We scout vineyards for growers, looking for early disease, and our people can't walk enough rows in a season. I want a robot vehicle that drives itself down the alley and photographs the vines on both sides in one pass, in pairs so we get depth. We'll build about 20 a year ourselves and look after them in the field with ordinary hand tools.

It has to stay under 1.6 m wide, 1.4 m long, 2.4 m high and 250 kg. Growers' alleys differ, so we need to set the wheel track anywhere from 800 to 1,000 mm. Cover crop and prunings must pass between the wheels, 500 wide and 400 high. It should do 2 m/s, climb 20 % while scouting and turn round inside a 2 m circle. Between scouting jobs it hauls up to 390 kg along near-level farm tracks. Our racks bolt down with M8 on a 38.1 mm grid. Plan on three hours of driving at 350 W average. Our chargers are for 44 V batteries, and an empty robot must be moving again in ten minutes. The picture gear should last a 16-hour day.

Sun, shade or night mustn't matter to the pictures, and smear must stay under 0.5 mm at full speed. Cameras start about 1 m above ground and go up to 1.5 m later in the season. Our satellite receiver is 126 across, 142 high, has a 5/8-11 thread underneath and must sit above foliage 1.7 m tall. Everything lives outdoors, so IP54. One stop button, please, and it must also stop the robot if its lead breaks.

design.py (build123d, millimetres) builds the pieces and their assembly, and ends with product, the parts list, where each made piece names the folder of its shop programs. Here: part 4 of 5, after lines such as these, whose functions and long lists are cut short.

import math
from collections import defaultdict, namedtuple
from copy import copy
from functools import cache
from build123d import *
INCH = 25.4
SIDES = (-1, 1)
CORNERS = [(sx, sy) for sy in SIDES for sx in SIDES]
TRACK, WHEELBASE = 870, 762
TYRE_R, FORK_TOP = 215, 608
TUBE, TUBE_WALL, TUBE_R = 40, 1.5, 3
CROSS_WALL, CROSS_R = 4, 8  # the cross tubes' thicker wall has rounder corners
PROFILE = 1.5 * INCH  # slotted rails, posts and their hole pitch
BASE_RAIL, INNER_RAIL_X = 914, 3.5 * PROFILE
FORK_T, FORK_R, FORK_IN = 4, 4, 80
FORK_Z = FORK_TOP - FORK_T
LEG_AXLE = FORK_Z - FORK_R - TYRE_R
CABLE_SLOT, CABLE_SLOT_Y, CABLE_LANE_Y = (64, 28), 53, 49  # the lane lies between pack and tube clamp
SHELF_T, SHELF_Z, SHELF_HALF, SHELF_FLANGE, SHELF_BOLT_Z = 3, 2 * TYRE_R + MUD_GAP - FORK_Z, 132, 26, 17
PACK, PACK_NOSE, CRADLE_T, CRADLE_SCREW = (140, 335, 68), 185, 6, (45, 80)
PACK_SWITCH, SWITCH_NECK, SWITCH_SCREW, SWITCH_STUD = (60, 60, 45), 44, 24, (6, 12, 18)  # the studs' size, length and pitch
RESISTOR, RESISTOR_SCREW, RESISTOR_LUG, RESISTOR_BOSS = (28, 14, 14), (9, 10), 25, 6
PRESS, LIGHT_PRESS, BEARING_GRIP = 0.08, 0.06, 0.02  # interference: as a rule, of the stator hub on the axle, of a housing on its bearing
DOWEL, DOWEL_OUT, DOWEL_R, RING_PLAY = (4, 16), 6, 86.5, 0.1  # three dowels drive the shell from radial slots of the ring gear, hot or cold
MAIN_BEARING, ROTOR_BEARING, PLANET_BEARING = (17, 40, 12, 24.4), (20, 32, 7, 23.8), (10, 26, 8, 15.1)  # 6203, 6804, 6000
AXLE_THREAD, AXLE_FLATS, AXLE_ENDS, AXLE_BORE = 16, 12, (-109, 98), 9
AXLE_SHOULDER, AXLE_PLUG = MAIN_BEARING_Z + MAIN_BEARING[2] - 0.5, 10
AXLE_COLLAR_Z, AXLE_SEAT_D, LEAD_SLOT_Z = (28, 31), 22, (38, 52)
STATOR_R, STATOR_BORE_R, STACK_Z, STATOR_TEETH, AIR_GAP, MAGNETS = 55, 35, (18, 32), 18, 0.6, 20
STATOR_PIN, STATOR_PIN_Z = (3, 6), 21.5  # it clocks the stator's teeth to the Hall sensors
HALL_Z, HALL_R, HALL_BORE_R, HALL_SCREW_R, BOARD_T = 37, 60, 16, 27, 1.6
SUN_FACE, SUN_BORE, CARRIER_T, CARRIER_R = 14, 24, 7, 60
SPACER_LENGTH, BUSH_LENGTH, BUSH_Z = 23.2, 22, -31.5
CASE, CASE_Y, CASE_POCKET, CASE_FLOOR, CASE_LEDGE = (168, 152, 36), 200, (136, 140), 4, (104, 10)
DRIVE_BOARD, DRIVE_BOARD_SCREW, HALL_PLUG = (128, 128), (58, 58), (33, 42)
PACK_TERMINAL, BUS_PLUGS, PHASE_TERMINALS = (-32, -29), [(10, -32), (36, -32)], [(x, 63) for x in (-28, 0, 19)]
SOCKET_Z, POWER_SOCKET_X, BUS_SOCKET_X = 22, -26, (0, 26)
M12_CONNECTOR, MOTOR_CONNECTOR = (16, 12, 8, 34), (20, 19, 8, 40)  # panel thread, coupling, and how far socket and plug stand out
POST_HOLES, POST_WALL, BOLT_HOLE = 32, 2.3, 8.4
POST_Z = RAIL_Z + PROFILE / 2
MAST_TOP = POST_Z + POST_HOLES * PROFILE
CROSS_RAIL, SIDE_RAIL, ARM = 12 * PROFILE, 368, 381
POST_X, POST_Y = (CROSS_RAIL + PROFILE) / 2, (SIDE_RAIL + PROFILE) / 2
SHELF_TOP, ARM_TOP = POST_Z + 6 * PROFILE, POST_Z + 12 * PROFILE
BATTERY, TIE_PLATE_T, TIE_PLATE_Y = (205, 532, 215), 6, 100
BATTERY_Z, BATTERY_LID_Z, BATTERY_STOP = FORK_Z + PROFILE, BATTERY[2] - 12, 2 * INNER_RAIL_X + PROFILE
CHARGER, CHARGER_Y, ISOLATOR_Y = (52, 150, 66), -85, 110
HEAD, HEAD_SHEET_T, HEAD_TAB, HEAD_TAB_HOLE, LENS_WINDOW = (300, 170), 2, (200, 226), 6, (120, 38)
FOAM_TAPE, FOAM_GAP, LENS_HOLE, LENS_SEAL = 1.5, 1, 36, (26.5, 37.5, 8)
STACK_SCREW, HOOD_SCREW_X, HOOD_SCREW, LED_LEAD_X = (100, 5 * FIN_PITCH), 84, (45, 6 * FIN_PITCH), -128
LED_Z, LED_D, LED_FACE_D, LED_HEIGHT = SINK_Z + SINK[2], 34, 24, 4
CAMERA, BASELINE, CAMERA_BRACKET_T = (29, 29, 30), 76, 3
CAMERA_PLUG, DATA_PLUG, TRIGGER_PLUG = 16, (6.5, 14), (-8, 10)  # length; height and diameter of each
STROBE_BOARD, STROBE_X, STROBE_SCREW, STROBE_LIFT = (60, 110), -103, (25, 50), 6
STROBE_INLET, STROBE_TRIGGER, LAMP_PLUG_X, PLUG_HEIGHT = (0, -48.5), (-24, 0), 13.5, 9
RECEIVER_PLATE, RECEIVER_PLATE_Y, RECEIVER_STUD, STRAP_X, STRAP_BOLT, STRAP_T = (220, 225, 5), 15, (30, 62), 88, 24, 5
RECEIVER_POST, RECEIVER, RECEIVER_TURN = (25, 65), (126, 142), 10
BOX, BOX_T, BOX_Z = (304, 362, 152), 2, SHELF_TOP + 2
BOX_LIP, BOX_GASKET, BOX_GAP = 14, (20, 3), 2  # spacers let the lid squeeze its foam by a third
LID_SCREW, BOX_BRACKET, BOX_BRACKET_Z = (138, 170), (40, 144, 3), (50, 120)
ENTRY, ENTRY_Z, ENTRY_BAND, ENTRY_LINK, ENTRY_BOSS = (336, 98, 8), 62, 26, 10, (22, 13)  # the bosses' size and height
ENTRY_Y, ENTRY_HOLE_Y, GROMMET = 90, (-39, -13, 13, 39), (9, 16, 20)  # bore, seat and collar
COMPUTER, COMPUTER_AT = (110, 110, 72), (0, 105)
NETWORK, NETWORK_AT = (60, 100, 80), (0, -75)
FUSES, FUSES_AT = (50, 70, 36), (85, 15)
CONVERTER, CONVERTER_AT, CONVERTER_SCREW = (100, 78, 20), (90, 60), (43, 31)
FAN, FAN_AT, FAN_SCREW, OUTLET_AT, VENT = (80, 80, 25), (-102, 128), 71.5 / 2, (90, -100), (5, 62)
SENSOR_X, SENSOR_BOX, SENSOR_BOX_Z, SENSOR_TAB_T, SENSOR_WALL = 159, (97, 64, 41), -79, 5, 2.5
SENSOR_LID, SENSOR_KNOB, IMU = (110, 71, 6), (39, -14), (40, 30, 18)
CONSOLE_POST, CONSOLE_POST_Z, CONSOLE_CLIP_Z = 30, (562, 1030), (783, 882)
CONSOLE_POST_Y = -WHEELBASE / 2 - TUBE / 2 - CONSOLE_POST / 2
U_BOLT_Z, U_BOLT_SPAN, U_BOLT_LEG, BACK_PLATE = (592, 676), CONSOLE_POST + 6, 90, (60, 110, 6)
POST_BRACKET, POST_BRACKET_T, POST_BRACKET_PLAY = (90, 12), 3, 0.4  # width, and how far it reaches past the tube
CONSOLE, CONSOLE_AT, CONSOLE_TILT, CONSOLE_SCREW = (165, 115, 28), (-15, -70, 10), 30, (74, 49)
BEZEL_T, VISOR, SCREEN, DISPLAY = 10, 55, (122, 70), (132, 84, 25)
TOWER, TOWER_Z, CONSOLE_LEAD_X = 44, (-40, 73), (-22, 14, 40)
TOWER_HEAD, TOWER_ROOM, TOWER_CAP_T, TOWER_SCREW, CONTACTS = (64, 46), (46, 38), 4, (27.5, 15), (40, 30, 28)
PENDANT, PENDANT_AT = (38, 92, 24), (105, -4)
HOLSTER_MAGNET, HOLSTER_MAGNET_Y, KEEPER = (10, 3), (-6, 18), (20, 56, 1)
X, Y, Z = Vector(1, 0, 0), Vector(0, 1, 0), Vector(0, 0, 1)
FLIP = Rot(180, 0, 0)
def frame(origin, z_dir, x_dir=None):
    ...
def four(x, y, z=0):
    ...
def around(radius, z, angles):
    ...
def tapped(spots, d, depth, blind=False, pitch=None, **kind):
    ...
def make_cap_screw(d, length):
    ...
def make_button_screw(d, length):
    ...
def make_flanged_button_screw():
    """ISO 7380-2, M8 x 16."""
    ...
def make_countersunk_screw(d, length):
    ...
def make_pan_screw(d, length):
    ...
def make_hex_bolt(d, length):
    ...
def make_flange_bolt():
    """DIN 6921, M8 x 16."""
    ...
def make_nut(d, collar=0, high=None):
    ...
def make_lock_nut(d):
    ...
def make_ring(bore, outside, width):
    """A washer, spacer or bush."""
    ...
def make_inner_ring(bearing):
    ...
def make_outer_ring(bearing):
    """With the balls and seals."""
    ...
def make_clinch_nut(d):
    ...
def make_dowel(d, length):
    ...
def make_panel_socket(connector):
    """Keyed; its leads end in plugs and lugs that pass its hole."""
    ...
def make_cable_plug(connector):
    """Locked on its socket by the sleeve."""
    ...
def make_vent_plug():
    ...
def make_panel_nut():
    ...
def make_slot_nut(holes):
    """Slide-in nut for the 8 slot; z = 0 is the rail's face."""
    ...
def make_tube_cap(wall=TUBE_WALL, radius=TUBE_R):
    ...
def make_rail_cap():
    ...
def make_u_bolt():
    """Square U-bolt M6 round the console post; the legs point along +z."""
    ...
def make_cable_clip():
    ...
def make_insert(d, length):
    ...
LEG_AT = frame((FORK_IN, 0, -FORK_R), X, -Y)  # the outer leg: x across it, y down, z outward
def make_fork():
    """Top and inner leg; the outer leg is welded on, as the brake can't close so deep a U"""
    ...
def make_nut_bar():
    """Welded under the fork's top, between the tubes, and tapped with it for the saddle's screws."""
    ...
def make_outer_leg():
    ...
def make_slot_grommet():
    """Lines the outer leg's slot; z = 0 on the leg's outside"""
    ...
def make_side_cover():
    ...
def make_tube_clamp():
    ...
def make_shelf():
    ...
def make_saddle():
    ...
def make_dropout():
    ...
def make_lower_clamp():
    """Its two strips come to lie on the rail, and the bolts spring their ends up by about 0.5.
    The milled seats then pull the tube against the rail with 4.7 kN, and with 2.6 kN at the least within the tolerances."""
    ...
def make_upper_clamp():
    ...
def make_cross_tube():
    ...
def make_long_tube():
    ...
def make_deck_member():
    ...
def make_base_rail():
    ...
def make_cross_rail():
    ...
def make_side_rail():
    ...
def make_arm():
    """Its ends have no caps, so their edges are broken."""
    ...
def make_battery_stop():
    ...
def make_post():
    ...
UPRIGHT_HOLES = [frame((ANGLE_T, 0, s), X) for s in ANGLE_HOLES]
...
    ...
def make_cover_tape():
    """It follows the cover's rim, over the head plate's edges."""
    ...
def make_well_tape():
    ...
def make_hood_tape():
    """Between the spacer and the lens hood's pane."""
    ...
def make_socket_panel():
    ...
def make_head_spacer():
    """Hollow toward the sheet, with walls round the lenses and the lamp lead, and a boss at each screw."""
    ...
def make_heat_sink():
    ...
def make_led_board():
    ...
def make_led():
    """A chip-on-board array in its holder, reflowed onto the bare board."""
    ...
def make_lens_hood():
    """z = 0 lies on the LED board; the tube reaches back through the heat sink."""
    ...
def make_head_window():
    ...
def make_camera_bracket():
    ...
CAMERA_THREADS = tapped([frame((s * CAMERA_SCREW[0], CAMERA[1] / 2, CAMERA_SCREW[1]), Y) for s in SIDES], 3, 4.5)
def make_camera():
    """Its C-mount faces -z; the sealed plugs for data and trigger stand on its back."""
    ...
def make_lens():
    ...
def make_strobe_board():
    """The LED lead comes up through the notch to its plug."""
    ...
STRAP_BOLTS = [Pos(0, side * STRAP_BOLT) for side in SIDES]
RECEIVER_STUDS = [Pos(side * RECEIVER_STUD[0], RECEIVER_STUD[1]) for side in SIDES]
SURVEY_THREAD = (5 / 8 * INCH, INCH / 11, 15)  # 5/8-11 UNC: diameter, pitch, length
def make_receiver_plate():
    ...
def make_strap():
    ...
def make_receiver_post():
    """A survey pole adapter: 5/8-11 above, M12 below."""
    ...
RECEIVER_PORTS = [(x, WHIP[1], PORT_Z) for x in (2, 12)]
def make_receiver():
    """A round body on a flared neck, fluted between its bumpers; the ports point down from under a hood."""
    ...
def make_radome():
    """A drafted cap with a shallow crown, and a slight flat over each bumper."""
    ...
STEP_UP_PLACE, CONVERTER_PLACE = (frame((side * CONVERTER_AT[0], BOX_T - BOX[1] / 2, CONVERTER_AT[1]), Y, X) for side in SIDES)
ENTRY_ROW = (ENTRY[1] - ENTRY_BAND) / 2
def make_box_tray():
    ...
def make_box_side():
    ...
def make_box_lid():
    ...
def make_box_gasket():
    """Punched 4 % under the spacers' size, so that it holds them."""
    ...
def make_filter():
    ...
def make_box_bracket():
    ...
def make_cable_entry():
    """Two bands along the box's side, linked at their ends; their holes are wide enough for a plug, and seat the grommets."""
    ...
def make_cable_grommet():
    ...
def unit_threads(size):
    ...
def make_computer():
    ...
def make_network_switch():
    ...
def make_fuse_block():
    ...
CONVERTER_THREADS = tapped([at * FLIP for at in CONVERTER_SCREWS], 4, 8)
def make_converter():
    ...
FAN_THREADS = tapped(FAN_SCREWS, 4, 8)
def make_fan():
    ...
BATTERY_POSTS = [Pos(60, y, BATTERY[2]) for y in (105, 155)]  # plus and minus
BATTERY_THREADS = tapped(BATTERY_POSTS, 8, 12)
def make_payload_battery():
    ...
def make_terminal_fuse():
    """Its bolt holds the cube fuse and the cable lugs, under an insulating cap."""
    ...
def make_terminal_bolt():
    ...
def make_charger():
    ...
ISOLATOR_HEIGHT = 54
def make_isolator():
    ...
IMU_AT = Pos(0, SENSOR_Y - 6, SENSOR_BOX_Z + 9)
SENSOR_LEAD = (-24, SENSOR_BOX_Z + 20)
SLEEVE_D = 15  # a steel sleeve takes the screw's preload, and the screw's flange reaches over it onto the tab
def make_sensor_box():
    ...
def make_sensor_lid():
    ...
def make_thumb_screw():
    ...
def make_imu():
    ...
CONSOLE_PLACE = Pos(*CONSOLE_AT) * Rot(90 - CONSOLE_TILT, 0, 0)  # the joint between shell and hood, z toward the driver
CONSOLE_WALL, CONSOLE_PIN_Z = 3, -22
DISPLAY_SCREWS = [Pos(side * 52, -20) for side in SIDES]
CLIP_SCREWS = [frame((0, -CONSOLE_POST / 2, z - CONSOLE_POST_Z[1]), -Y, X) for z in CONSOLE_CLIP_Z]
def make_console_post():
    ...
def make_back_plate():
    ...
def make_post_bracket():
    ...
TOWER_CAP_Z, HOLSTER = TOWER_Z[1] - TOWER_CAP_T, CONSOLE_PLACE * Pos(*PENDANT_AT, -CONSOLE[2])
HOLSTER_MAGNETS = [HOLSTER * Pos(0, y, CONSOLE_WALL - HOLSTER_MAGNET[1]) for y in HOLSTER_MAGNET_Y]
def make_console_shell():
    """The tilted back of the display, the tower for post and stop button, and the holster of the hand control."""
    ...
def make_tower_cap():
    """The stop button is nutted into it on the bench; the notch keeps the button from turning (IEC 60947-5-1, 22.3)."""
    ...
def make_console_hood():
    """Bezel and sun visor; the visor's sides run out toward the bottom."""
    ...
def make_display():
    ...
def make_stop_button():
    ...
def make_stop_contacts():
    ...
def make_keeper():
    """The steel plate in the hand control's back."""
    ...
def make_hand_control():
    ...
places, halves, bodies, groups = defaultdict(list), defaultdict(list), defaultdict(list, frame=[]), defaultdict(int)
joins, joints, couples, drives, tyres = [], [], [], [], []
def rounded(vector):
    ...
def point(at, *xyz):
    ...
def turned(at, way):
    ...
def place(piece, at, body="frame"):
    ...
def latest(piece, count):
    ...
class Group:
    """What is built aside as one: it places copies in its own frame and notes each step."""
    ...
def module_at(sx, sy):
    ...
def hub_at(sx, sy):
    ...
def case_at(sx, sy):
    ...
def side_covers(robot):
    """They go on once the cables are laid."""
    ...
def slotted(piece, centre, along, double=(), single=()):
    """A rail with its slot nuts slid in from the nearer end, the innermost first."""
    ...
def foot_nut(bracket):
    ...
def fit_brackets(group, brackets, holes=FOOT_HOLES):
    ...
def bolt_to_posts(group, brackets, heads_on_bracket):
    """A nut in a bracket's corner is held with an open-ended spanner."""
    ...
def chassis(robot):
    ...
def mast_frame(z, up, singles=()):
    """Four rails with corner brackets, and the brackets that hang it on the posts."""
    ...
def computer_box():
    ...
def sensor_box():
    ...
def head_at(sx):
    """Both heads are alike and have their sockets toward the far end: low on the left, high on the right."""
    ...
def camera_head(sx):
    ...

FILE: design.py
def receiver(robot):
    group, top = Group("receiver", Pos(0, 0, MAST_TOP)), RECEIVER_PLATE[2]
    group.fit("Receiver plate")
    for piece, stud in zip(("Receiver post", "Hex bolt M12x55"), RECEIVER_STUDS):
        group.fit(piece, stud * Pos(0, 0, top))
    group.each("Brass nut M12", [stud * FLIP for stud in RECEIVER_STUDS], 60)
    group.each("Lock nut M12", [stud * FLIP * Pos(0, 0, 10.8) for stud in RECEIVER_STUDS], 60)
    group.step([place("Receiver", RECEIVER_AT), place("Radome", RECEIVER_AT)], Z, 240)
    robot.take(group, Z, 120)
    straps = [Pos(side * STRAP_X, POST_Y, MAST_TOP) for side in SIDES]
    robot.each("Hex bolt M6x60", [at * bolt * Pos(0, 0, top) for at in straps for bolt in STRAP_BOLTS], 70)
    robot.each("Strap", [at * Pos(0, 0, -PROFILE) * FLIP for at in straps])
    robot.each("Lock nut M6", [at * bolt * Pos(0, 0, -PROFILE - STRAP_T) * FLIP for at in straps for bolt in STRAP_BOLTS])


def console(robot):
    group, depth = Group("console", CONSOLE_TOP), CONSOLE[2]
    shell, toward = group.fit("Console shell"), turned(CONSOLE_PLACE, Z)
    group.each("Holster magnet", HOLSTER_MAGNETS, 15, (shell, "glue"))
    cap = Group("stop button", CONSOLE_TOP * Pos(0, 0, TOWER_Z[1]))
    cap.fit("Tower cap", Pos(0, 0, -TOWER_CAP_T))
    button = cap.fit("Stop button")
    cap.each("Stop button nut", [Pos(0, 0, -TOWER_CAP_T) * FLIP])
    cap.fit("Stop contacts", Pos(0, 0, -14), -Z, 30, (button, "press"))
    group.take(cap, Z, 80)
    group.each("Tapping screw 2.9x13", four(*TOWER_SCREW, TOWER_Z[1]))
    group.fit("Display", CONSOLE_PLACE * Pos(0, 0, CONSOLE_WALL - depth), toward)
    group.each("Button screw M4x8", [CONSOLE_PLACE * at * Pos(0, 0, -depth) * FLIP for at in DISPLAY_SCREWS], 15)
    group.fit("Console hood", CONSOLE_PLACE, toward)
    group.each("Tapping screw 2.9x13", [CONSOLE_PLACE * at * FLIP for at in four(*CONSOLE_SCREW, -6)], 40)
    group.fit("Console post", way=-Z)
    group.each("Hex bolt M6x55", [frame((TOWER / 2, 0, CONSOLE_PIN_Z), X)], 60)
    group.each("Lock nut M6", [frame((-TOWER / 2, 0, CONSOLE_PIN_Z), -X)])
    group.each("Button screw M6x40", CLIP_SCREWS, 50)
    clips = [at * Pos(0, 0, -CONSOLE_POST) * Rot(0, 180, 0) for at in CLIP_SCREWS]
    group.each("Cable clip", clips)
    group.each("Lock nut M6", [at * Pos(0, 0, 2) for at in clips])
    robot.fit("Post bracket", frame((0, (TUBE - WHEELBASE) / 2, FORK_TOP + TUBE / 2), Y, X), Y, 60)
    robot.take(group, -Y, 200)
    robot.each("U bolt", [frame((0, CONSOLE_POST_Y - CONSOLE_POST / 2, z), Y, X) for z in U_BOLT_Z], 100, sense=-1)
    plate = frame((0, (TUBE - WHEELBASE) / 2 + POST_BRACKET_T, sum(U_BOLT_Z) / 2), Y, X)
    robot.fit("Back plate", plate, Y, 25)
    robot.each("Lock nut M6", [plate * at for at in four(U_BOLT_SPAN / 2, (U_BOLT_Z[1] - U_BOLT_Z[0]) / 2, BACK_PLATE[2])], 20)
    control, keeper = place("Hand control", PENDANT_PLACE), place("Keeper", PENDANT_PLACE)
    robot.step([control, keeper], turned(CONSOLE_PLACE, Y), 120)
    joins.extend([[keeper, control, "glue"], *[[keeper, magnet, "magnet"] for magnet in latest("Holster magnet", 2)]])


def traction_packs(robot):
    """They go in last, and come out for charging."""
    for cradle in places["Pack cradle"]:
        at = cradle * Pos(0, 0, CRADLE_T)
        robot.step([place("Traction pack", at), *[place("Pack screw", at * spot) for spot in PACK_SCREWS]], -Y, 420)


def mast(robot):
    box_screws = [at * Pos(0, 0, BOX_BRACKET[2]) for at in BOX_FEET]
    shelf, hangers = mast_frame(SHELF_TOP - PROFILE / 2, 1, [*BOX_FEET, SENSOR_AT * frame((0, 0, 0), -Y, X)])
    robot.take(shelf, Z, 1050)
    bolt_to_posts(robot, hangers, False)
    robot.take(computer_box(), Z, 1000)
    robot.each("Button screw M8x12", box_screws)
    robot.take(sensor_box(), -Y, 80)
    robot.each("Black button screw M8x16", [SENSOR_AT * frame((0, -SENSOR_TAB_T, 0), -Y)])
    top, hangers = mast_frame(MAST_TOP - PROFILE / 2, -1)
    robot.take(top, Z, 140)
    bolt_to_posts(robot, hangers, False)
    receiver(robot)
    for sx in SIDES:
        root, tips = sx * (POST_X + PROFILE / 2), []
        for sy in SIDES:
            shoulder = frame((root, sy * POST_Y, ARM_TOP), Z, X * sx)
            tips.append(frame((root + sx * ARM, sy * POST_Y, ARM_TOP - PROFILE), -Z, -X * sx))
            arm, _ = slotted("Arm", (root + sx * ARM / 2, sy * POST_Y, ARM_TOP - PROFILE / 2), X, [foot_nut(shoulder), foot_nut(tips[-1])])
            fit_brackets(arm, [shoulder, tips[-1]])
            robot.take(arm, X * sx, 60)
            bolt_to_posts(robot, [shoulder], True)
        robot.take(camera_head(sx), X * sx, 120)
        robot.each("Button screw M8x16", [at * hole for at in tips for hole in UPRIGHT_HOLES], 20)


BATTERY_AT = Pos(0, 0, BATTERY_Z)
CHARGER_AT, ISOLATOR_AT = (Pos(INNER_RAIL_X, y, POST_Z + PROFILE) for y in (CHARGER_Y, ISOLATOR_Y))
BOX_AT, BOX_FEET = Pos(0, 0, BOX_Z), [Pos(0, sy * POST_Y, SHELF_TOP) * Rot(0, 0, 90 + 90 * sy) for sy in SIDES]
SENSOR_AT = Pos(SENSOR_X, -POST_Y - PROFILE / 2, SHELF_TOP - PROFILE / 2)
STROBE_AT = Pos(STROBE_X, 0, HEAD_BACK - STROBE_LIFT) * Rot(0, 180, 0)
RECEIVER_AT = RECEIVER_STUDS[0] * Pos(0, 0, MAST_TOP + RECEIVER_PLATE[2] + RECEIVER_POST[1]) * Rot(0, 0, RECEIVER_TURN)
CONSOLE_TOP = Pos(0, CONSOLE_POST_Y, CONSOLE_POST_Z[1])
PENDANT_PLACE = CONSOLE_TOP * HOLSTER * Pos(0, 0, CONSOLE_WALL)
TIE_AT = {-1: frame((-410, -40, 1014), (1, -0.2, -0.25), (-0.2, -1, 0)),  # z runs along a head's cables, toward the box
          1: frame((460, -20, 1044), (-1, -0.3, -0.35), (-0.3, 1, 0))}


def copies(piece, shape):
    return [at * shape for at in places[piece]]


# ================================================================ cables
PACK_D, BUS_D, MOTOR_LEAD_D, DATA_D, CORE_D, TRIGGER_D, THIN_D = 8, 6, 8, 6, 4.3, 4, 3.5
PHASE_D, SENSOR_CORES_D, WINDING_D, LAMP_CORE_D = 2.7, 2.5, 2.8, 1.8  # a phase core is 2.5 mm2 in FEP
SHEATH_Z, CORE_LANE = 56, 1.4  # where the motor lead's sheath ends in the axle, and how far its cores lie off the axis
COIL_R, COIL_PITCH, TIE_R, TIE_D = 3 * THIN_D, 13, 8.7, 2.4


def strand(d, spots, finish="black rubber"):
    return {"d": d, "finish": finish, "through": [["frame", [round(v, 2) + 0.0 for v in at], rounded(way.normalized())] for at, way in spots]}


def eased(corners, most=90):
    """Places and headings along a run whose corners are rounded as widely as its straights allow."""
    corners = [Vector(corner) for corner in corners]
    runs = [b - a for a, b in zip(corners, corners[1:])]
    bent = [False] + [a.get_angle(b) > 1 for a, b in zip(runs, runs[1:])] + [False]
    room = [run.length / max(1, bent[k] + bent[k + 1]) for k, run in enumerate(runs)]
    spots = [(corners[0], runs[0])]
    for k, corner in enumerate(corners[1:-1]):
        reach = min(most, room[k], room[k + 1]) * bent[k + 1]
        spots += [(corner - runs[k].normalized() * reach, runs[k]), (corner + runs[k + 1].normalized() * reach, runs[k + 1])]
    spots.append((corners[-1], runs[-1]))
    return [spot for spot, following in zip(spots, spots[1:]) if (following[0] - spot[0]).length > 1] + spots[-1:]


def cable(d, *corners, finish="black rubber", most=90):
    return strand(d, eased(corners, most), finish)


def into_fork(sx, sy, socket_x):
    """From the fork's inboard mouth, above the pack, through the slot and down to a plug behind the side cover."""
    leg, mouth = module_at(sx, sy) * LEG_AT, sx * sy
    lane, level, tail = mouth * socket_x - 60, FORK_T + SOCKET_Z, CASE_Y - CASE[1] / 2 - sum(M12_CONNECTOR[2:])
    corners = [(mouth * 215, CABLE_LANE_Y, lane), (socket_x, CABLE_LANE_Y, lane), (socket_x, CABLE_SLOT_Y, level), (socket_x, tail, level)]
    return [point(leg, *corner) for corner in corners]


def from_pack(sx, socket_x, lead):
    socket = Vector(sx * (TRACK / 2 + socket_x), CRADLE_END + 8 - WHEELBASE / 2, FORK_Z + SHELF_Z + SHELF_T + PACK_SOCKET_Z)
    return [socket, socket + Y * lead]


def switch_at(sx):
    return Pos(sx * TRACK / 2, WHEELBASE / 2, FORK_Z + SHELF_Z + SHELF_T)


def from_switch(sx, k, lead):
    """From a stud of the main switch out through its gland: the controllers' cables share the output, and the pack's has the common."""
    output, common, _ = (point(switch_at(sx) * SWITCH_PLACE[sx] * stud, 0, 0, SWITCH_STUD[1]) for stud in SWITCH_STUDS)
    beside, gland = X * (sx * PACK_D / 2), switch_at(sx) * GLANDS[::sx][k]
    return [(output - beside, output + beside, common)[k], *[point(gland, 0, 0, out) for out in (-60, -8, GLAND_LENGTH, lead)]]


def resistor_leads(sx):
    """The resistor lies between the precharge stud and the output, so that nothing bridges the open switch."""
    lug = lambda side, out: point(switch_at(sx) * RESISTOR_AT, side * (RESISTOR_LUG + out), 0, RESISTOR[2] / 2)
    stud = lambda side, up: point(switch_at(sx) * SWITCH_AT * SWITCH_STUDS[1 + side], 0, 0, SWITCH_STUD[1] / 2) + Z * (SWITCH_STUD[0] / 2 + up)
    return [cable(SENSOR_CORES_D, lug(side, 0), lug(side, 14), stud(side, 18), stud(side, 0)) for side in SIDES]


def motor_leads(sx, sy):
    """The lead from plug to axle, and its cores from there to the Hall board, in two layers through the axle's slot."""
    hub, leg, bend = hub_at(sx, sy), module_at(sx, sy) * LEG_AT, 3 * MOTOR_LEAD_D
    out, up, end = turned(leg, Z), turned(leg, -Y), AXLE_ENDS[1] - FORK_IN
    lead = strand(MOTOR_LEAD_D, [(point(hub, 0, 0, SHEATH_Z), out), (point(hub, 0, 0, AXLE_ENDS[1]), out), (point(leg, 0, LEG_AXLE - bend, end + bend), up),
                                 (point(case_at(sx, sy) * MOTOR_SOCKET, 0, 0, sum(MOTOR_CONNECTOR[2:])), up)])
    cores, face = [], HALL_Z + BOARD_T + PHASE_D / 2
    for angle, d, (side, layer) in zip((*PHASE_ANGLES, 116), (PHASE_D,) * 3 + (SENSOR_CORES_D,), ((1, -1), (1, 1), (-1, 1), (-1, -1))):
        x, y, z = side * CORE_LANE, layer * CORE_LANE, LEAD_SLOT_Z[0] + 3.7 + layer * CORE_LANE
        pad = around(CORE_END_R, face, [angle])[0].position
        cores.append(cable(d, *[point(hub, *corner) for corner in ((x, y, SHEATH_Z + 6), (x, y, z), (x, 22, z), tuple(pad))]))
    windings = [cable(WINDING_D, point(hub * at, 0, 0, STACK_Z[1] + 3), point(hub * at, 0, 0, HALL_Z), finish="copper") for at in around(WINDING_END_R, 0, PHASE_ANGLES)]
    return [lead, *cores, *windings]


def controller_leads(sx, sy):
    """From the backs of the sockets to the drive board's terminals and plugs."""
    case, back = case_at(sx, sy), CASE[1] / 2 - 8
    ends = [(CORE_D, POWER_SOCKET_X, -1, PACK_TERMINAL), *[(THIN_D, x, -1, plug) for x, plug in zip(BUS_SOCKET_X, BUS_PLUGS)],
            *[(PHASE_D, 4 * k, 1, lug) for k, lug in enumerate(PHASE_TERMINALS, -1)], (SENSOR_CORES_D, 7, 1, HALL_PLUG)]
    leads = []
    for d, x, side, terminal in ends:
        start, end = point(case, x, side * back, SOCKET_Z), point(case * BRIDGE_AT, *terminal, BOARD_T + d / 2 - 0.5)
        leads.append(strand(d, [(start, turned(case, -Y * side)), (end, end - start)]))
    return leads


def entry(sx, sy, hole, lead=42, shift=0):
    """Both sides of a grommet in the near or far half of the box's side, from the outside in."""
    at = Vector(sx * BOX[0] / 2, sy * ENTRY_Y + ENTRY_HOLE_Y[hole] + shift, BOX_Z + ENTRY_Z + sx * sy * ENTRY_ROW)
    return [at + X * sx * out for out in (lead, ENTRY[2], -6, -30)]


def on_unit(size, at, sx, sy, y=0, x=0, z=20):
    """A socket on the side of a unit in the box, and a point in front of it."""
    socket = Vector(at[0] + sx * size[0] / 2 + x, at[1] + sy * size[1] / 2 + y, BOX_Z + BOX_T + z)
    return [socket + Vector(sx, sy) * 24, socket]


def port(sx, y):
    return on_unit((NETWORK[0] - 4, 0), NETWORK_AT, sx, 0, y, z=50)

def head_cables(sx):
    """Data and trigger for each camera, and the strobe's lead, tied together on their way to the box."""
    head, cables = head_at(sx), []
    tied = lambda u, v: [point(TIE_AT[sx], sx * u, -sx * v, w) for w in (-45, 45)]
    fire = lambda k: [(sx * 70, -50, 1010 + 6 * k), (sx * (20 + 10 * k), -5, 985), *on_unit(COMPUTER, COMPUTER_AT, 0, -1, x=sx * (20 + 10 * k), z=46)]
    for side, hole, socket in ((-1, 0, -36), (1, 1, -12)):
        data, trigger = (point(head, -side * BASELINE / 2, y, HEAD_BACK - CAMERA[2] - CAMERA_PLUG) for y, _ in (DATA_PLUG, TRIGGER_PLUG))
        cables.append(cable(DATA_D, data, data - X * sx * 50, *tied(3.05 * side, -2.8), *entry(sx, -1, hole, 70), *port(sx, socket)))
        cables.append(cable(TRIGGER_D, trigger, trigger - X * sx * 50, *tied(5 * side, 2.2), *entry(sx, -1, 2, 70, side * TRIGGER_D / 2), *fire(side)))
    socket = head * PANEL_AT * PANEL_HOLES[0] * FLIP
    plug = [point(socket, 0, 0, sum(M12_CONNECTOR[2:]) + lead) for lead in (0, 30)]
    outlet = [point(BOX_AT * STEP_UP_PLACE, 21 + 21 * sx, -28, CONVERTER[2] + lead) for lead in (30, 0)]
    cables.append(cable(DATA_D, *plug, *tied(0, 2.6), *entry(sx, -1, 3, 70), (80 * sx, -54, 1000), *outlet))
    cables.append(cable(3, *entry(sx, -1, 3)[2:], *fire(0)))
    cables.append(strand(TIE_D, [(at.position, turned(at, Y)) for at in (TIE_AT[sx] * spot for spot in around(TIE_R, 0, range(0, 361, 60)))], BLACK_PLASTIC))
    board, back = head * STROBE_AT, point(socket, 0, 0, -8)
    for terminal in (STROBE_INLET, STROBE_TRIGGER):
        end = point(board, *terminal, BOARD_T + 1)
        cables.append(strand(SENSOR_CORES_D, [(back, turned(head, Z)), (end, end - back)]))
    for y in (-1, 1):
        rise, top = STROBE_X - LED_LEAD_X, BOARD_T + PLUG_HEIGHT + 6
        cables.append(cable(LAMP_CORE_D, point(head, LED_LEAD_X, y, LED_Z), *[point(board, *corner) for corner in ((rise, y, top), (LAMP_PLUG_X, y, top), (LAMP_PLUG_X, y, BOARD_T))]))
    return cables


def coiled(start, end, toward):
    """Quarter turns of a coil round the rounded run from start to end."""
    spine = FilletPolyline(*start, *end, radius=16)
    count = round(spine.length / COIL_PITCH) * 4
    spots = []
    for k in range(count + 1):
        at, way = spine @ (k / count), spine % (k / count)
        out = (toward - way * toward.dot(way)).normalized().rotate(Axis((0, 0, 0), way), 90 * k)
        spots.append((at + out * COIL_R, way.cross(out) * math.tau * COIL_R + way * COIL_PITCH))
    return spots


def console_cables():
    shell = CONSOLE_TOP * CONSOLE_PLACE
    outlet = lambda x, lead: [point(shell, x, -y, -CONSOLE[2] / 2) for y in (DISPLAY[1] / 2, CONSOLE[1] / 2, CONSOLE[1] / 2 + lead)]
    clip_y = CONSOLE_POST_Y + CONSOLE_POST / 2 + 6
    bus = [(-40, -440, 935), (-40, clip_y, 925), (-14, clip_y, 905), (-14, clip_y, 740), (20, -335, 690), (30, -300, 580), (60, -166, 545), (250, -166, 505)]
    network = [(12, -455, 880), (30, -440, 760), (42, -400, 690), (60, -335, 730), (180, -325, 745), (190, -150, 790), (200, 51, 860)]
    plug = [point(PENDANT_PLACE, 0, -PENDANT[1] / 2 - lead, PENDANT[2] / 2) for lead in (18, 34)]
    coil = coiled([(plug[1].X - 6, -500, 925), (62, -455, 612)], [(18, -455, 606), (34, -455, 860)], -Y)
    last, heading = coil.pop()
    tail = eased([last, last + heading.normalized() * 18, (14, -478, 915), *outlet(CONSOLE_LEAD_X[2], 34)[::-1]])
    stop = [(0, 0, TOWER_Z[1] - 14 - CONTACTS[2]), (0, 0, 18), (0, -36, 18)]
    return [cable(BUS_D, *outlet(CONSOLE_LEAD_X[0], 28), *bus, *into_fork(1, -1, BUS_SOCKET_X[1])),
            cable(DATA_D, *outlet(CONSOLE_LEAD_X[1], 28), *network, *entry(1, 1, 0, 48), (75, -30, 1000), *port(1, 12)),
            strand(THIN_D, [(plug[0], plug[1] - plug[0]), *coil, *tail]),
            cable(4, *[point(CONSOLE_TOP, *corner) for corner in stop])]


def base_cables():
    cables = [lead for sx, sy in CORNERS for lead in motor_leads(sx, sy) + controller_leads(sx, sy)]
    first, second = BUS_SOCKET_X
    for sx in SIDES:
        near, far, turn = into_fork(sx, -1, POWER_SOCKET_X), into_fork(sx, 1, POWER_SOCKET_X), from_switch(sx, 1, 53)
        cables.append(cable(PACK_D, *from_pack(sx, PACK_SOCKET_X[1], 120), *from_switch(sx, 2, 128)[::-1]))
        cables.append(cable(PACK_D, *from_switch(sx, 0, 128), near[0] + Y * 60 - Z * 12, *near))
        cables.append(cable(PACK_D, *turn, (far[1].X, turn[-1].Y, far[1].Z), *far[1:]))
        cables += resistor_leads(sx)
        cables.append(cable(BUS_D, *into_fork(sx, -1, first)[:0:-1], *into_fork(sx, 1, first)[1:]))
    link = [(170, -150, 496), (0, -155, 560), (-120, -155, 596), (-290, -160, 560)]
    cables.append(cable(PACK_D, *from_pack(1, PACK_SOCKET_X[0], 45), *link, *from_pack(-1, PACK_SOCKET_X[0], 45)[::-1]))
    cables.append(cable(BUS_D, *into_fork(1, 1, second)[::-1], (280, 166, 535), (0, 160, 596), (-280, 166, 535), *into_fork(-1, 1, second)))
    riser = [(-190, -166, 530), (-190, -166, 760), (-200, 77, 860), *entry(-1, 1, 1, 48), *on_unit(COMPUTER, COMPUTER_AT, -1, 0, -30)]
    return cables + [cable(BUS_D, *into_fork(-1, -1, second)[::-1], *riser)]


def battery_ropes():
    """A rope handle hangs from each end of the payload battery."""
    loop = [(-48, 7, 175), (-48, 12, 135), (-40, 48, 70), (40, 48, 70), (48, 12, 135), (48, 7, 175)]
    return [cable(7, *[point(BATTERY_AT, x, side * (BATTERY[1] / 2 + y), z) for x, y, z in loop], finish="black fabric") for side in SIDES]


def payload_cables():
    plus, minus = (point(BATTERY_AT * post, 12, 0, 8) for post in BATTERY_POSTS)
    switch_top, switch_side = point(ISOLATOR_AT, 0, -5, ISOLATOR_HEIGHT), point(ISOLATOR_AT, 0, -25, 36)
    charger = point(CHARGER_AT, 7, CHARGER[1] / 2 - 24, 45)
    supply = lambda shift, x: [(195, 103 + shift, 890), *entry(1, 1, 2, 43, shift), *on_unit(FUSES, FUSES_AT, 0, 1, x=x, z=12)]
    red = "red rubber"
    cables = [cable(CORE_D, plus, (switch_top.X, plus.Y, plus.Z), switch_top, finish=red, most=18),
              cable(CORE_D, switch_side, switch_side - Y * 30, (185, 55, 800), *supply(-2.2, 0), finish=red),
              cable(CORE_D, minus, minus + X * 60, (185, 135, 860), *supply(2.2, 14)),
              cable(THIN_D, charger, charger + Y * 30, (155, 20, 800), (130, 70, 862), plus + Vector(24, -8), plus + Vector(0, -6), finish=red),
              cable(THIN_D, charger + X * 10, charger + Vector(10, 30), (165, 20, 800), (145, 125, 858), minus + Vector(24, -8), minus + Vector(0, -6))]
    cables += [cable(4, *on_unit(FUSES, FUSES_AT, -1, 0)[::-1], *on_unit(NETWORK, NETWORK_AT, 0, 1)),
               cable(4, *on_unit(FUSES, FUSES_AT, 1, 0)[::-1], (134, -60, 930), (120, -125, 935), point(BOX_AT * CONVERTER_PLACE, 42, 28, CONVERTER[2])),
               cable(4, point(BOX_AT * CONVERTER_PLACE, -42, -28, CONVERTER[2]), (48, -120, 1030), (45, 20, 1020), *on_unit(COMPUTER, COMPUTER_AT, 0, -1, x=40, z=35)),
               cable(4, *on_unit(FUSES, FUSES_AT, -1, 0, -15)[::-1], (-50, -5, 935), (-48, -110, 935), point(BOX_AT * STEP_UP_PLACE, 42, 28, CONVERTER[2])),
               cable(3, *on_unit(FUSES, FUSES_AT, -1, 0, 25, z=8)[::-1], (-102, 35, 927), *on_unit(FAN, FAN_AT, 0, -1, z=8)),
               cable(DATA_D, *port(1, 36)[::-1], (50, 10, 975), *on_unit(COMPUTER, COMPUTER_AT, 0, -1, x=10, z=35))]
    imu = [point(SENSOR_AT * IMU_AT, -16, IMU[1] / 2, SENSOR_LEAD[1] - IMU_AT.position.Z)]
    imu += [point(SENSOR_AT, SENSOR_LEAD[0], y, SENSOR_LEAD[1]) for y in (-16, 50)]
    cables.append(cable(THIN_D, *imu, (205, -135, 850), (205, 77, 870), *entry(1, 1, 1, 53), *on_unit(COMPUTER, COMPUTER_AT, 1, 0), most=25))
    ends = [[*entry(-1, 1, 0, 50, -2), *port(-1, 12)], [*entry(-1, 1, 0, 50, 2), (-70, 30, 945), *on_unit(FUSES, FUSES_AT, -1, 0, 15)]]
    for k, (spot, end) in enumerate(zip(RECEIVER_PORTS, ends)):
        socket, post = point(RECEIVER_AT, *spot) - Z * 14, Vector(-POST_X + 24 + 4 * k, POST_Y - 24)
        loop = [socket - Z * 35, (socket.X, 2, MAST_TOP + 15), (socket.X, 2, MAST_TOP - 22), (socket.X, 32, MAST_TOP - 22), (-60, 42, MAST_TOP - 18), (-125, 95, MAST_TOP - 4 - 16 * k),
                (-200 + 35 * k, 155, MAST_TOP - 10 - 50 * k)]
        cables.append(cable(4, socket, *loop, post + Z * 1760, post + Z * 1040, *end))
    return cables


def harness():
    return base_cables() + console_cables() + payload_cables() + head_cables(-1) + head_cables(1) + battery_ropes()


STEEL, FRAME_STEEL, GEAR_STEEL = "mild steel S235", "structural steel S355", "alloy steel 42CrMo4"
EXTRUDED, SHEET_ALLOY, BAR_ALLOY = "aluminium 6063-T6", "aluminium 5052-H32", "aluminium 6061-T6"
CREAM, BLACK_PAINT, GREY_PAINT, BOX_PAINT = "#e4e0cc paint", "#1f2022 paint", "#626468 paint", "#9ba0a4 paint"
ANODISED, ZINC, BLUE, BLACK_PLASTIC = "anodised aluminium", "zinc steel", "#1c74d9 plastic", "black plastic"
MOTOR_SET = "frameless BLDC outrunner motor 110 x 14, 44 V 500 W"
PACK_SET = "traction battery Li-ion 44 V 15 Ah with BMS, thermistor and fused cradle"
MOTOR_PAIR = "sealed motor connector, 3 x 30 A (50 A for 30 s) and 6 signal poles, M20 panel socket with plug"
POWER_PAIR = "sealed M12 L-coded power connector 63 V 16 A, M16 panel socket with plug"
SIGNAL_PAIR = "sealed M12 A-coded connector, 6 poles 60 V 2 A, M16 panel socket with plug"
PENDANT_SET = "hand control with joystick and steel back plate, CAN, 5 V"
RECEIVER_SET = "RTK GNSS receiver with radio whip, 12 V 4 W"
PAYLOAD = 450 - 60


def made(material, finish):
    return {"material": material, "finish": finish}


def standard(name, finish=None):
    return {"bought": name} | ({"finish": finish} if finish else {})


def bought(name, finish, material, grams, screwed=None):
    return {"bought": name, "finish": finish, "material": material, "grams": grams} | ({"threads": screwed} if screwed else {})


def thread(male, d, pitch, start, end, x=0):
    return {"male": male, "d": d, "pitch": pitch, "from": [x, 0, start], "to": [x, 0, end]}


def threads(bores):
    return [{"male": False, "d": b.d, "pitch": b.pitch, "from": rounded(b.at.position), "to": rounded(point(b.at, 0, 0, -b.depth))} for b in bores]


def with_folders(pieces):
    return {name: entry if "bought" in entry else {"folder": name.lower().replace(" ", "_")} | entry for name, entry in pieces.items()}


if __name__ == "__main__":
    robot = Group("robot")
    chassis(robot)
    mast(robot)
    console(robot)
    side_covers(robot)
    traction_packs(robot)

    assembly = Compound(children=[
        *copies("Fork", make_fork()),  # Fork
        *copies("Nut bar", make_nut_bar()),  # Nut bar
        *copies("Outer leg", make_outer_leg()),  # Outer leg
        *copies("Side cover", make_side_cover()),  # Side cover
        *copies("Tube clamp", make_tube_clamp()),  # Tube clamp
        *copies("Shelf", make_shelf()),  # Shelf
        *copies("Saddle", make_saddle()),  # Saddle
        *copies("Dropout", make_dropout()),  # Dropout
        *copies("Lower clamp", make_lower_clamp()),  # Lower clamp
        *copies("Upper clamp", make_upper_clamp()),  # Upper clamp
        *copies("Cross tube", make_cross_tube()),  # Cross tube
        *copies("Long tube", make_long_tube()),  # Long tube
        *copies("Deck member", make_deck_member()),  # Deck member
        *copies("Base rail", make_base_rail()),  # Base rail
        *copies("Cross rail", make_cross_rail()),  # Cross rail
        *copies("Side rail", make_side_rail()),  # Side rail
        *copies("Arm", make_arm()),  # Arm
        *copies("Battery stop", make_battery_stop()),  # Battery stop
        *copies("Post", make_post()),  # Post
        *copies("Angle bracket", make_angle_bracket()),  # Angle bracket
        *copies("Tie plate", make_tie_plate()),  # Tie plate
        *copies("Battery bar", make_battery_bar()),  # Battery bar
        *copies("Pillar", make_pillar()),  # Pillar
        *copies("Hub shell", make_hub_shell()),  # Hub shell
        *copies("Hub cover", make_hub_cover()),  # Hub cover
        *copies("Rim flange", make_rim_flange()),  # Rim flange
        *copies("Axle", make_axle()),  # Axle
        *copies("Torque collar", make_torque_collar()),  # Torque collar
        *copies("Stator hub", make_stator_hub()),  # Stator hub
        *copies("Rotor hub", make_rotor_hub()),  # Rotor hub
        *copies("Sun gear", make_sun_gear()),  # Sun gear
        *copies("First planet", make_first_planet()),  # First planet
        *copies("Second planet", make_second_planet()),  # Second planet
        *copies("Ring gear", make_ring_gear()),  # Ring gear
        *copies("Planet pin", make_planet_pin()),  # Planet pin
        *copies("Floating carrier", make_floating_carrier()),  # Floating carrier
        *copies("Fixed carrier", make_fixed_carrier()),  # Fixed carrier
        *copies("Axle spacer", make_axle_spacer()),  # Axle spacer
        *copies("Hall board", make_hall_board()),  # Hall board
        *copies("Controller case", make_controller_case()),  # Controller case
        *copies("Controller lid", make_controller_lid()),  # Controller lid
        *copies("Switch housing", make_switch_housing()),  # Switch housing
        *copies("Drive board", make_drive_board()),  # Drive board
        *copies("Head plate", make_head_plate()),  # Head plate
        *copies("Head sheet", make_head_sheet()),  # Head sheet
        *copies("Head cover", make_head_cover()),  # Head cover
        *copies("Socket panel", make_socket_panel()),  # Socket panel
        *copies("Head spacer", make_head_spacer()),  # Head spacer
        *copies("Heat sink", make_heat_sink()),  # Heat sink
        *copies("LED board", make_led_board()),  # LED board
        *copies("Lens hood", make_lens_hood()),  # Lens hood
        *copies("Head window", make_head_window()),  # Head window
        *copies("Camera bracket", make_camera_bracket()),  # Camera bracket
        *copies("Strobe board", make_strobe_board()),  # Strobe board
        *copies("Receiver plate", make_receiver_plate()),  # Receiver plate
        *copies("Strap", make_strap()),  # Strap
        *copies("Box tray", make_box_tray()),  # Box tray
        *copies("Box side", make_box_side()),  # Box side
        *copies("Box lid", make_box_lid()),  # Box lid
        *copies("Box bracket", make_box_bracket()),  # Box bracket
        *copies("Cable entry", make_cable_entry()),  # Cable entry
        *copies("Sensor box", make_sensor_box()),  # Sensor box
        *copies("Sensor lid", make_sensor_lid()),  # Sensor lid
        *copies("Console post", make_console_post()),  # Console post
        *copies("Back plate", make_back_plate()),  # Back plate
        *copies("Post bracket", make_post_bracket()),  # Post bracket
        *copies("Console shell", make_console_shell()),  # Console shell
        *copies("Tower cap", make_tower_cap()),  # Tower cap
        *copies("Console hood", make_console_hood()),  # Console hood
        *copies("Tyre", make_tyre()),  # Tyre
        *copies("Tyre valve", make_tyre_valve()),  # Tyre valve
        *copies("Stator", make_stator()),  # Stator
        *copies("Magnet ring", make_magnet_ring()),  # Magnet ring
        *copies("Lip seal", make_lip_seal()),  # Lip seal
        *copies("Axle plug", make_ring(MOTOR_LEAD_D, AXLE_BORE + 0.25, AXLE_PLUG)),  # Axle plug
        *copies("Lid cord", make_lid_cord()),  # Lid cord
        *copies("Motor socket", make_panel_socket(MOTOR_CONNECTOR)),  # Motor socket
        *copies("Motor plug", make_cable_plug(MOTOR_CONNECTOR)),  # Motor plug
        *copies("Power socket", make_panel_socket(M12_CONNECTOR)),  # Power socket
        *copies("Power plug", make_cable_plug(M12_CONNECTOR)),  # Power plug
        *copies("Signal socket", make_panel_socket(M12_CONNECTOR)),  # Signal socket
        *copies("Signal plug", make_cable_plug(M12_CONNECTOR)),  # Signal plug
        *copies("Hub O ring", make_hub_o_ring()),  # Hub O ring
        *copies("Carrier bush", make_ring(2 * CORE_R + 0.06, SUN_BORE + PRESS / 2, BUSH_LENGTH)),  # Carrier bush
        *copies("Key", make_key()),  # Key
        *copies("Wheel bearing inner ring", make_inner_ring(MAIN_BEARING)),  # Wheel bearing inner ring
        *copies("Wheel bearing outer ring", make_outer_ring(MAIN_BEARING)),  # Wheel bearing outer ring
        *copies("Rotor bearing inner ring", make_inner_ring(ROTOR_BEARING)),  # Rotor bearing inner ring
        *copies("Rotor bearing outer ring", make_outer_ring(ROTOR_BEARING)),  # Rotor bearing outer ring
        *copies("Planet bearing inner ring", make_inner_ring(PLANET_BEARING)),  # Planet bearing inner ring
        *copies("Planet bearing outer ring", make_outer_ring(PLANET_BEARING)),  # Planet bearing outer ring
        *copies("Thermal pad", make_thermal_pad()),  # Thermal pad
        *copies("Traction pack", make_traction_pack()),  # Traction pack
        *copies("Pack screw", make_button_screw(4, 8)),  # Pack screw
        *copies("Pack cradle", make_pack_cradle()),  # Pack cradle
        *copies("Pack switch", make_pack_switch()),  # Pack switch
        *copies("Precharge resistor", make_precharge_resistor()),  # Precharge resistor
        *copies("Housing tape", make_housing_tape()),  # Housing tape
        *copies("Gland", make_gland()),  # Gland
        *copies("Payload battery", make_payload_battery()),  # Payload battery
        *copies("Bar pad", make_bar_pad()),  # Bar pad
        *copies("Battery packing", make_battery_packing()),  # Battery packing
        *copies("Terminal fuse", make_terminal_fuse()),  # Terminal fuse
        *copies("Terminal bolt", make_terminal_bolt()),  # Terminal bolt
        *copies("Charger", make_charger()),  # Charger
        *copies("Isolator", make_isolator()),  # Isolator
        *copies("Computer", make_computer()),  # Computer
        *copies("Network switch", make_network_switch()),  # Network switch
        *copies("Fuse block", make_fuse_block()),  # Fuse block
        *copies("Converter", make_converter()),  # Converter
        *copies("Strobe converter", make_converter()),  # Strobe converter
        *copies("Fan", make_fan()),  # Fan
        *copies("Filter", make_filter()),  # Filter
        *copies("Box gasket", make_box_gasket()),  # Box gasket
        *copies("Lid spacer", make_ring(4.3, 8, BOX_GAP)),  # Lid spacer
        *copies("Cable grommet", make_cable_grommet()),  # Cable grommet
        *copies("Inertial sensor", make_imu()),  # Inertial sensor
        *copies("Camera", make_camera()),  # Camera
        *copies("Lens", make_lens()),  # Lens
        *copies("Lens seal", make_ring(*LENS_SEAL)),  # Lens seal
        *copies("Cover tape", make_cover_tape()),  # Cover tape
        *copies("Well tape", make_well_tape()),  # Well tape
        *copies("Hood tape", make_hood_tape()),  # Hood tape
        *copies("LED", make_led()),  # LED
        *copies("Receiver", make_receiver()),  # Receiver
        *copies("Radome", make_radome()),  # Radome
        *copies("Receiver post", make_receiver_post()),  # Receiver post
        *copies("Display", make_display()),  # Display
        *copies("Stop button", make_stop_button()),  # Stop button
        *copies("Stop contacts", make_stop_contacts()),  # Stop contacts
        *copies("Stop button nut", make_ring(22, 28, 6)),  # Stop button nut
        *copies("Hand control", make_hand_control()),  # Hand control
        *copies("Keeper", make_keeper()),  # Keeper
        *copies("Holster magnet", make_dowel(*HOLSTER_MAGNET)),  # Holster magnet
        *copies("Tube cap", make_tube_cap()),  # Tube cap
        *copies("Cross tube cap", make_tube_cap(CROSS_WALL, CROSS_R)),  # Cross tube cap
        *copies("Rail cap", make_rail_cap()),  # Rail cap
        *copies("Slot grommet", make_slot_grommet()),  # Slot grommet
        *copies("Lead bush", make_ring(4, LED_LEAD_D, HEAD_SHEET_T - HEAD_BACK)),  # Lead bush
        *copies("Sleeve", make_ring(BOLT_HOLE, SLEEVE_D + PRESS, SENSOR_TAB_T)),  # Sleeve
        *copies("Cable clip", make_cable_clip()),  # Cable clip
        *copies("U bolt", make_u_bolt()),  # U bolt
        *copies("Slot nut", make_slot_nut(1)),  # Slot nut
        *copies("Double slot nut", make_slot_nut(2)),  # Double slot nut
        *copies("Thumb screw", make_thumb_screw()),  # Thumb screw
        *copies("Board spacer", make_ring(3.2, 6, STROBE_LIFT)),  # Board spacer
        *copies("Vent plug", make_vent_plug()),  # Vent plug
        *copies("Panel nut", make_panel_nut()),  # Panel nut
        *copies("Clinch nut M4", make_clinch_nut(4)),  # Clinch nut M4
        *copies("Clinch nut M6", make_clinch_nut(6)),  # Clinch nut M6
        *copies("Dowel", make_dowel(*DOWEL)),  # Dowel
        *copies("Stator pin", make_dowel(*STATOR_PIN)),  # Stator pin
        *copies("Insert M4", make_insert(4, 6)),  # Insert M4
        *copies("Insert M5", make_insert(5, 8)),  # Insert M5
        *copies("Washer M16", make_ring(17, 30, 3)),  # Washer M16
        *copies("Brass nut M12", make_nut(12)),  # Brass nut M12
        *copies("Lock nut M6", make_lock_nut(6)),  # Lock nut M6
        *copies("Lock nut M8", make_lock_nut(8)),  # Lock nut M8
        *copies("Lock nut M12", make_lock_nut(12)),  # Lock nut M12
        *copies("Lock nut M16", make_lock_nut(16)),  # Lock nut M16
        *copies("Thin nut M16", make_nut(16, high=8)),  # Thin nut M16
        *copies("Hex bolt M6x55", make_hex_bolt(6, 55)),  # Hex bolt M6x55
        *copies("Hex bolt M6x60", make_hex_bolt(6, 60)),  # Hex bolt M6x60
        *copies("Flange bolt M8x16", make_flange_bolt()),  # Flange bolt M8x16
        *copies("Hex bolt M12x55", make_hex_bolt(12, 55)),  # Hex bolt M12x55
        *copies("Cap screw M4x25", make_cap_screw(4, 25)),  # Cap screw M4x25
        *copies("Cap screw M4x40", make_cap_screw(4, 40)),  # Cap screw M4x40
        *copies("Cap screw M4x60", make_cap_screw(4, 60)),  # Cap screw M4x60
        *copies("Cap screw M5x20", make_cap_screw(5, 20)),  # Cap screw M5x20
        *copies("Cap screw M6x12", make_cap_screw(6, 12)),  # Cap screw M6x12
        *copies("Cap screw M8x12, thread lock", make_cap_screw(8, 12)),  # Cap screw M8x12, thread lock
        *copies("Cap screw M8x55", make_cap_screw(8, 55)),  # Cap screw M8x55
        *copies("Cap screw M8x140", make_cap_screw(8, 140)),  # Cap screw M8x140
        *copies("Button screw M4x8", make_button_screw(4, 8)),  # Button screw M4x8
        *copies("Button screw M4x12", make_button_screw(4, 12)),  # Button screw M4x12
        *copies("Button screw M4x16", make_button_screw(4, 16)),  # Button screw M4x16
        *copies("Button screw M5x6", make_button_screw(5, 6)),  # Button screw M5x6
        *copies("Button screw M5x8", make_button_screw(5, 8)),  # Button screw M5x8
        *copies("Button screw M5x10", make_button_screw(5, 10)),  # Button screw M5x10
        *copies("Button screw M6x40", make_button_screw(6, 40)),  # Button screw M6x40
        *copies("Button screw M8x12", make_button_screw(8, 12)),  # Button screw M8x12
        *copies("Button screw M8x16", make_button_screw(8, 16)),  # Button screw M8x16
        *copies("Black button screw M8x16", make_flanged_button_screw()),  # Black button screw M8x16
        *copies("Countersunk screw M4x10", make_countersunk_screw(4, 10)),  # Countersunk screw M4x10
        *copies("Countersunk screw M4x16", make_countersunk_screw(4, 16)),  # Countersunk screw M4x16
        *copies("Countersunk screw M8x50", make_countersunk_screw(8, 50)),  # Countersunk screw M8x50
        *copies("Pan screw M3x6", make_pan_screw(3, 6)),  # Pan screw M3x6
        *copies("Pan screw M3x16", make_pan_screw(3, 16)),  # Pan screw M3x16
        *copies("Tapping screw 2.9x9.5", make_pan_screw(2.9, 9.5)),  # Tapping screw 2.9x9.5
        *copies("Tapping screw 2.9x13", make_pan_screw(2.9, 13)),  # Tapping screw 2.9x13
    ])

    product = {
        "name": "Vineyard scouting robot",
        "yearly": 20,
        "pieces": with_folders({
            "Fork": made(FRAME_STEEL, CREAM),
            "Nut bar": made(STEEL, CREAM),

            "Outer leg": made(FRAME_STEEL, CREAM),
            "Side cover": made(SHEET_ALLOY, CREAM),
            "Tube clamp": made(STEEL, CREAM),
            "Shelf": made(STEEL, CREAM),
            "Saddle": made(STEEL, BLACK_PAINT),
            "Dropout": made(STEEL, CREAM),
            "Lower clamp": made(FRAME_STEEL, BLACK_PAINT),
            "Upper clamp": made(FRAME_STEEL, BLACK_PAINT),
            "Cross tube": made(FRAME_STEEL, GREY_PAINT),
            "Long tube": made(FRAME_STEEL, GREY_PAINT),
            "Deck member": made(EXTRUDED, ANODISED),
            "Base rail": made(EXTRUDED, ANODISED),
            "Cross rail": made(EXTRUDED, ANODISED),
            "Side rail": made(EXTRUDED, ANODISED),
            "Arm": made(EXTRUDED, ANODISED),
            "Battery stop": made(EXTRUDED, ANODISED),
            "Post": made(EXTRUDED, ANODISED),
            "Angle bracket": made(EXTRUDED, ANODISED),
            "Tie plate": made(BAR_ALLOY, ANODISED),
            "Battery bar": made(BAR_ALLOY, ANODISED),
            "Pillar": made(EXTRUDED, "black anodised aluminium"),
            "Hub shell": made("aluminium A356", BLACK_PAINT),
            "Hub cover": made("aluminium A356", BLACK_PAINT),
            "Rim flange": made(BAR_ALLOY, BLACK_PAINT),
            "Axle": made(GEAR_STEEL, "zinc steel"),
            "Torque collar": made(GEAR_STEEL, "zinc steel"),
            "Stator hub": made(BAR_ALLOY, "aluminium"),
            "Rotor hub": made(GEAR_STEEL, "steel"),
            "Sun gear": made(GEAR_STEEL, "steel"),
            "First planet": made("acetal (POM)", "white plastic"),
            "Second planet": made(GEAR_STEEL, "steel"),
            "Ring gear": made(GEAR_STEEL, "steel"),
            "Planet pin": made(GEAR_STEEL, "steel"),
            "Floating carrier": made(GEAR_STEEL, "steel"),
            "Fixed carrier": made(GEAR_STEEL, "steel"),
            "Axle spacer": made(GEAR_STEEL, "steel"),
            "Hall board": made("FR4", "green plastic"),
            "Controller case": made(BAR_ALLOY, ANODISED),
            "Controller lid": made(SHEET_ALLOY, ANODISED),
            "Switch housing": made("PA12", BLACK_PLASTIC),
            "Drive board": made("FR4", "green plastic"),
            "Head plate": made(BAR_ALLOY, ANODISED),
            "Head sheet": made(SHEET_ALLOY, ANODISED),
            "Head cover": made("PA12", BLUE),
            "Socket panel": made(SHEET_ALLOY, "black anodised aluminium"),
            "Head spacer": made("PA12", BLACK_PLASTIC),
            "Heat sink": made(EXTRUDED, "black anodised aluminium"),
            "LED board": made("FR4", BLACK_PLASTIC),
            "Lens hood": made("PA12", BLUE),
            "Head window": made("acrylic", "clear"),
            "Camera bracket": made(SHEET_ALLOY, "black anodised aluminium"),
            "Strobe board": made("FR4", "green plastic"),
            "Receiver plate": made(SHEET_ALLOY, BLACK_PAINT),
            "Strap": made(SHEET_ALLOY, ANODISED),
            "Box tray": made(SHEET_ALLOY, BOX_PAINT),
            "Box side": made(SHEET_ALLOY, BOX_PAINT),
            "Box lid": made(SHEET_ALLOY, BOX_PAINT),
            "Box bracket": made(SHEET_ALLOY, BOX_PAINT),
            "Cable entry": made("ASA", BLACK_PLASTIC),
            "Sensor box": made("PA12", "white plastic"),
            "Sensor lid": made("PA12", "white plastic"),
            "Console post": made(STEEL, GREY_PAINT),
            "Back plate": made(STEEL, BLACK_PAINT),
            "Post bracket": made(STEEL, BLACK_PAINT),
            "Console shell": made("PA12", BLACK_PLASTIC),
            "Tower cap": made("PA12", BLACK_PLASTIC),
            "Console hood": made("PA12", BLACK_PLASTIC),
            "Tyre": bought("tubeless pneumatic tyre 4.00-8 with chevron lugs", "#26262a rubber", "rubber NR", 3000),
            "Tyre valve": bought("screw-in tyre valve M8x1 with sealing washer and cap", "brass", "brass", 10, [thread(True, 8, 1, 0, -8)]),
            "Stator": bought(MOTOR_SET, "copper", "steel", 680),
            "Magnet ring": bought(MOTOR_SET, "steel", "steel", 520),
            "Lip seal": bought("shaft lip seal 25x35x7", "black rubber", "rubber NBR", 7),
            "Axle plug": bought("sealing sleeve for 8 mm cable in a 9 bore", "black rubber", "silicone", 1),
            "Lid cord": bought("closed-cell EPDM foam cord 3, joined to a ring", "black rubber", "foam", 2),
            "Motor socket": bought(MOTOR_PAIR, BLACK_PLASTIC, "PA6", 35, [thread(True, MOTOR_CONNECTOR[0], 1.5, 0, -8)]),
            "Motor plug": bought(MOTOR_PAIR, BLACK_PLASTIC, "PA6", 35),
            "Power socket": bought(POWER_PAIR, ZINC, "brass", 20, [thread(True, M12_CONNECTOR[0], 1.5, 0, -8)]),
            "Power plug": bought(POWER_PAIR, BLACK_PLASTIC, "PA6", 18),
            "Signal socket": bought(SIGNAL_PAIR, ZINC, "brass", 18, [thread(True, M12_CONNECTOR[0], 1.5, 0, -8)]),
            "Signal plug": bought(SIGNAL_PAIR, BLACK_PLASTIC, "PA6", 15),
            "Hub O ring": standard("ORING 176.5x2"),
            "Carrier bush": bought("oil-filled sintered bronze bush 20x24x22", "bronze", "sintered bronze", 20),
            "Key": bought("parallel key DIN 6885 A 6x6x18", "steel", "steel", 5),
            "Wheel bearing inner ring": standard("BEARING 6203"),
            "Wheel bearing outer ring": standard("BEARING 6203"),
            "Rotor bearing inner ring": standard("BEARING 6804"),
            "Rotor bearing outer ring": standard("BEARING 6804"),
            "Planet bearing inner ring": standard("BEARING 6000"),
            "Planet bearing outer ring": standard("BEARING 6000"),
            "Thermal pad": bought("self-adhesive thermal gap pad 90 x 20 x 2", "grey rubber", "silicone", 10),
            "Traction pack": bought(PACK_SET, BLACK_PLASTIC, "ABS", 4300, threads(tapped(PACK_SCREWS, 4, 10))),
            "Pack screw": bought(PACK_SET, ZINC, "steel", 1, [thread(True, 4, 0.7, 0, -8)]),
            "Pack cradle": bought(PACK_SET, BLACK_PLASTIC, "ABS", 450, threads(tapped(four(*CRADLE_SCREW, CRADLE_T), 5, CRADLE_T))),
            "Pack switch": bought("lockable rotary battery switch 60 V 40 A, three positions, for a panel, IP65", BLACK_PLASTIC, "PC", 220, threads(SWITCH_THREADS)),
            "Precharge resistor": bought("aluminium-clad resistor 47 ohm, 25 W rating, 5 J at each start", "aluminium", "aluminium", 14),
            "Housing tape": bought("self-adhesive EPDM foam tape 3 x 1.5", "black rubber", "foam", 1),
            "Gland": standard("GLAND M16", BLACK_PLASTIC),
            "Payload battery": bought("payload battery LiFePO4 12.8 V 200 Ah with BMS and thermistor", BLACK_PLASTIC, "ABS", 19500, threads(BATTERY_THREADS)),
            "Bar pad": bought("self-adhesive EPDM foam strip 200 x 30 x 6", "black rubber", "foam", 6),
            "Battery packing": bought("self-adhesive EPDM foam strip 300 x 30 x 12", "black rubber", "foam", 18),
            "Terminal fuse": bought("battery terminal fuse 30 A 58 V with insulated bolt M8", "#c0281e plastic", "PA6", 45, [thread(True, 8, 1.25, 0, -10)]),
            "Terminal bolt": bought("insulated battery terminal bolt M8", BLACK_PLASTIC, "PA6", 20, [thread(True, 8, 1.25, 0, -10)]),
            "Charger": bought("on-board charger 14.6 V 10 A, IP68", "#3a3436 plastic", "PC", 900),
            "Isolator": bought("battery isolator switch 100 A", "#c0281e plastic", "PA6", 180),
            "Computer": bought("embedded GPU computer 19 V 60 W with CAN and trigger outputs", "dark grey paint", "aluminium", 1500, threads(unit_threads(COMPUTER))),
            "Network switch": bought("8-port PoE network switch 12 V 20 W", "dark grey paint", "aluminium", 550, threads(unit_threads(NETWORK))),
            "Fuse block": bought("6-way blade fuse block with negative bus, 30 A", BLACK_PLASTIC, "PBT", 140, threads(unit_threads(FUSES))),
            "Converter": bought("DC-DC converter 12 V to 19 V 5 A", "aluminium", "aluminium", 280, threads(CONVERTER_THREADS)),
            "Strobe converter": bought("DC-DC converter 12 V to 42 V 1 A", "aluminium", "aluminium", 280, threads(CONVERTER_THREADS)),
            "Fan": bought("fan 80 x 25, 12 V 2 W, IP55, with M4 inserts", BLACK_PLASTIC, "PBT", 85, threads(FAN_THREADS)),
            "Filter": bought("fan filter 80 with mat, IP54", BLACK_PLASTIC, "ABS", 25),
            "Box gasket": bought("self-adhesive EPDM foam strip 20 x 3, laid to a frame", "black rubber", "foam", 11),
            "Lid spacer": bought("spacer 4.3 x 8 x 2", "stainless steel", "stainless steel 304", 0.6),
            "Cable grommet": bought("slit membrane grommet for a 16 hole, cables to 9, IP54", "black rubber", "rubber EPDM", 2),
            "Inertial sensor": bought("inertial sensor, USB 5 V 0.5 W", "orange paint", "aluminium", 55),
            "Camera": bought("global-shutter PoE camera 2448 x 2048, 1/1.8 inch sensor, 3 W, IP67, with M12 data and M8 trigger plugs", BLACK_PAINT, "aluminium", 60, threads(CAMERA_THREADS) + [thread(False, INCH, INCH / 32, 0, 5)]),
            "Lens": bought("C-mount lens 6 mm", BLACK_PAINT, "aluminium", 65, [thread(True, INCH, INCH / 32, 0, -4)]),
            "Lens seal": bought("closed-cell EPDM foam ring 26.5 x 37.5 x 8", "black rubber", "foam", 1),
            "Cover tape": bought("self-adhesive EPDM foam tape 3 x 1.5", "black rubber", "foam", 1),
            "Well tape": bought("self-adhesive EPDM foam tape 6 x 1.5", "black rubber", "foam", 1),
            "Hood tape": bought("self-adhesive EPDM foam tape 7 x 2.5", "black rubber", "foam", 1),
            "LED": bought("white COB LED in solder-on holder, 36 V, flashed at 2.2 A, 0.13 W mean", "#f3e6a4 plastic", "aluminium", 5),
            "Receiver": bought(RECEIVER_SET, "#2b2e33 plastic", "PC", 800, [thread(False, *SURVEY_THREAD[:2], 0, SURVEY_THREAD[2] + 2)]),
            "Radome": bought(RECEIVER_SET, "#9a9da3 plastic", "PC", 150),
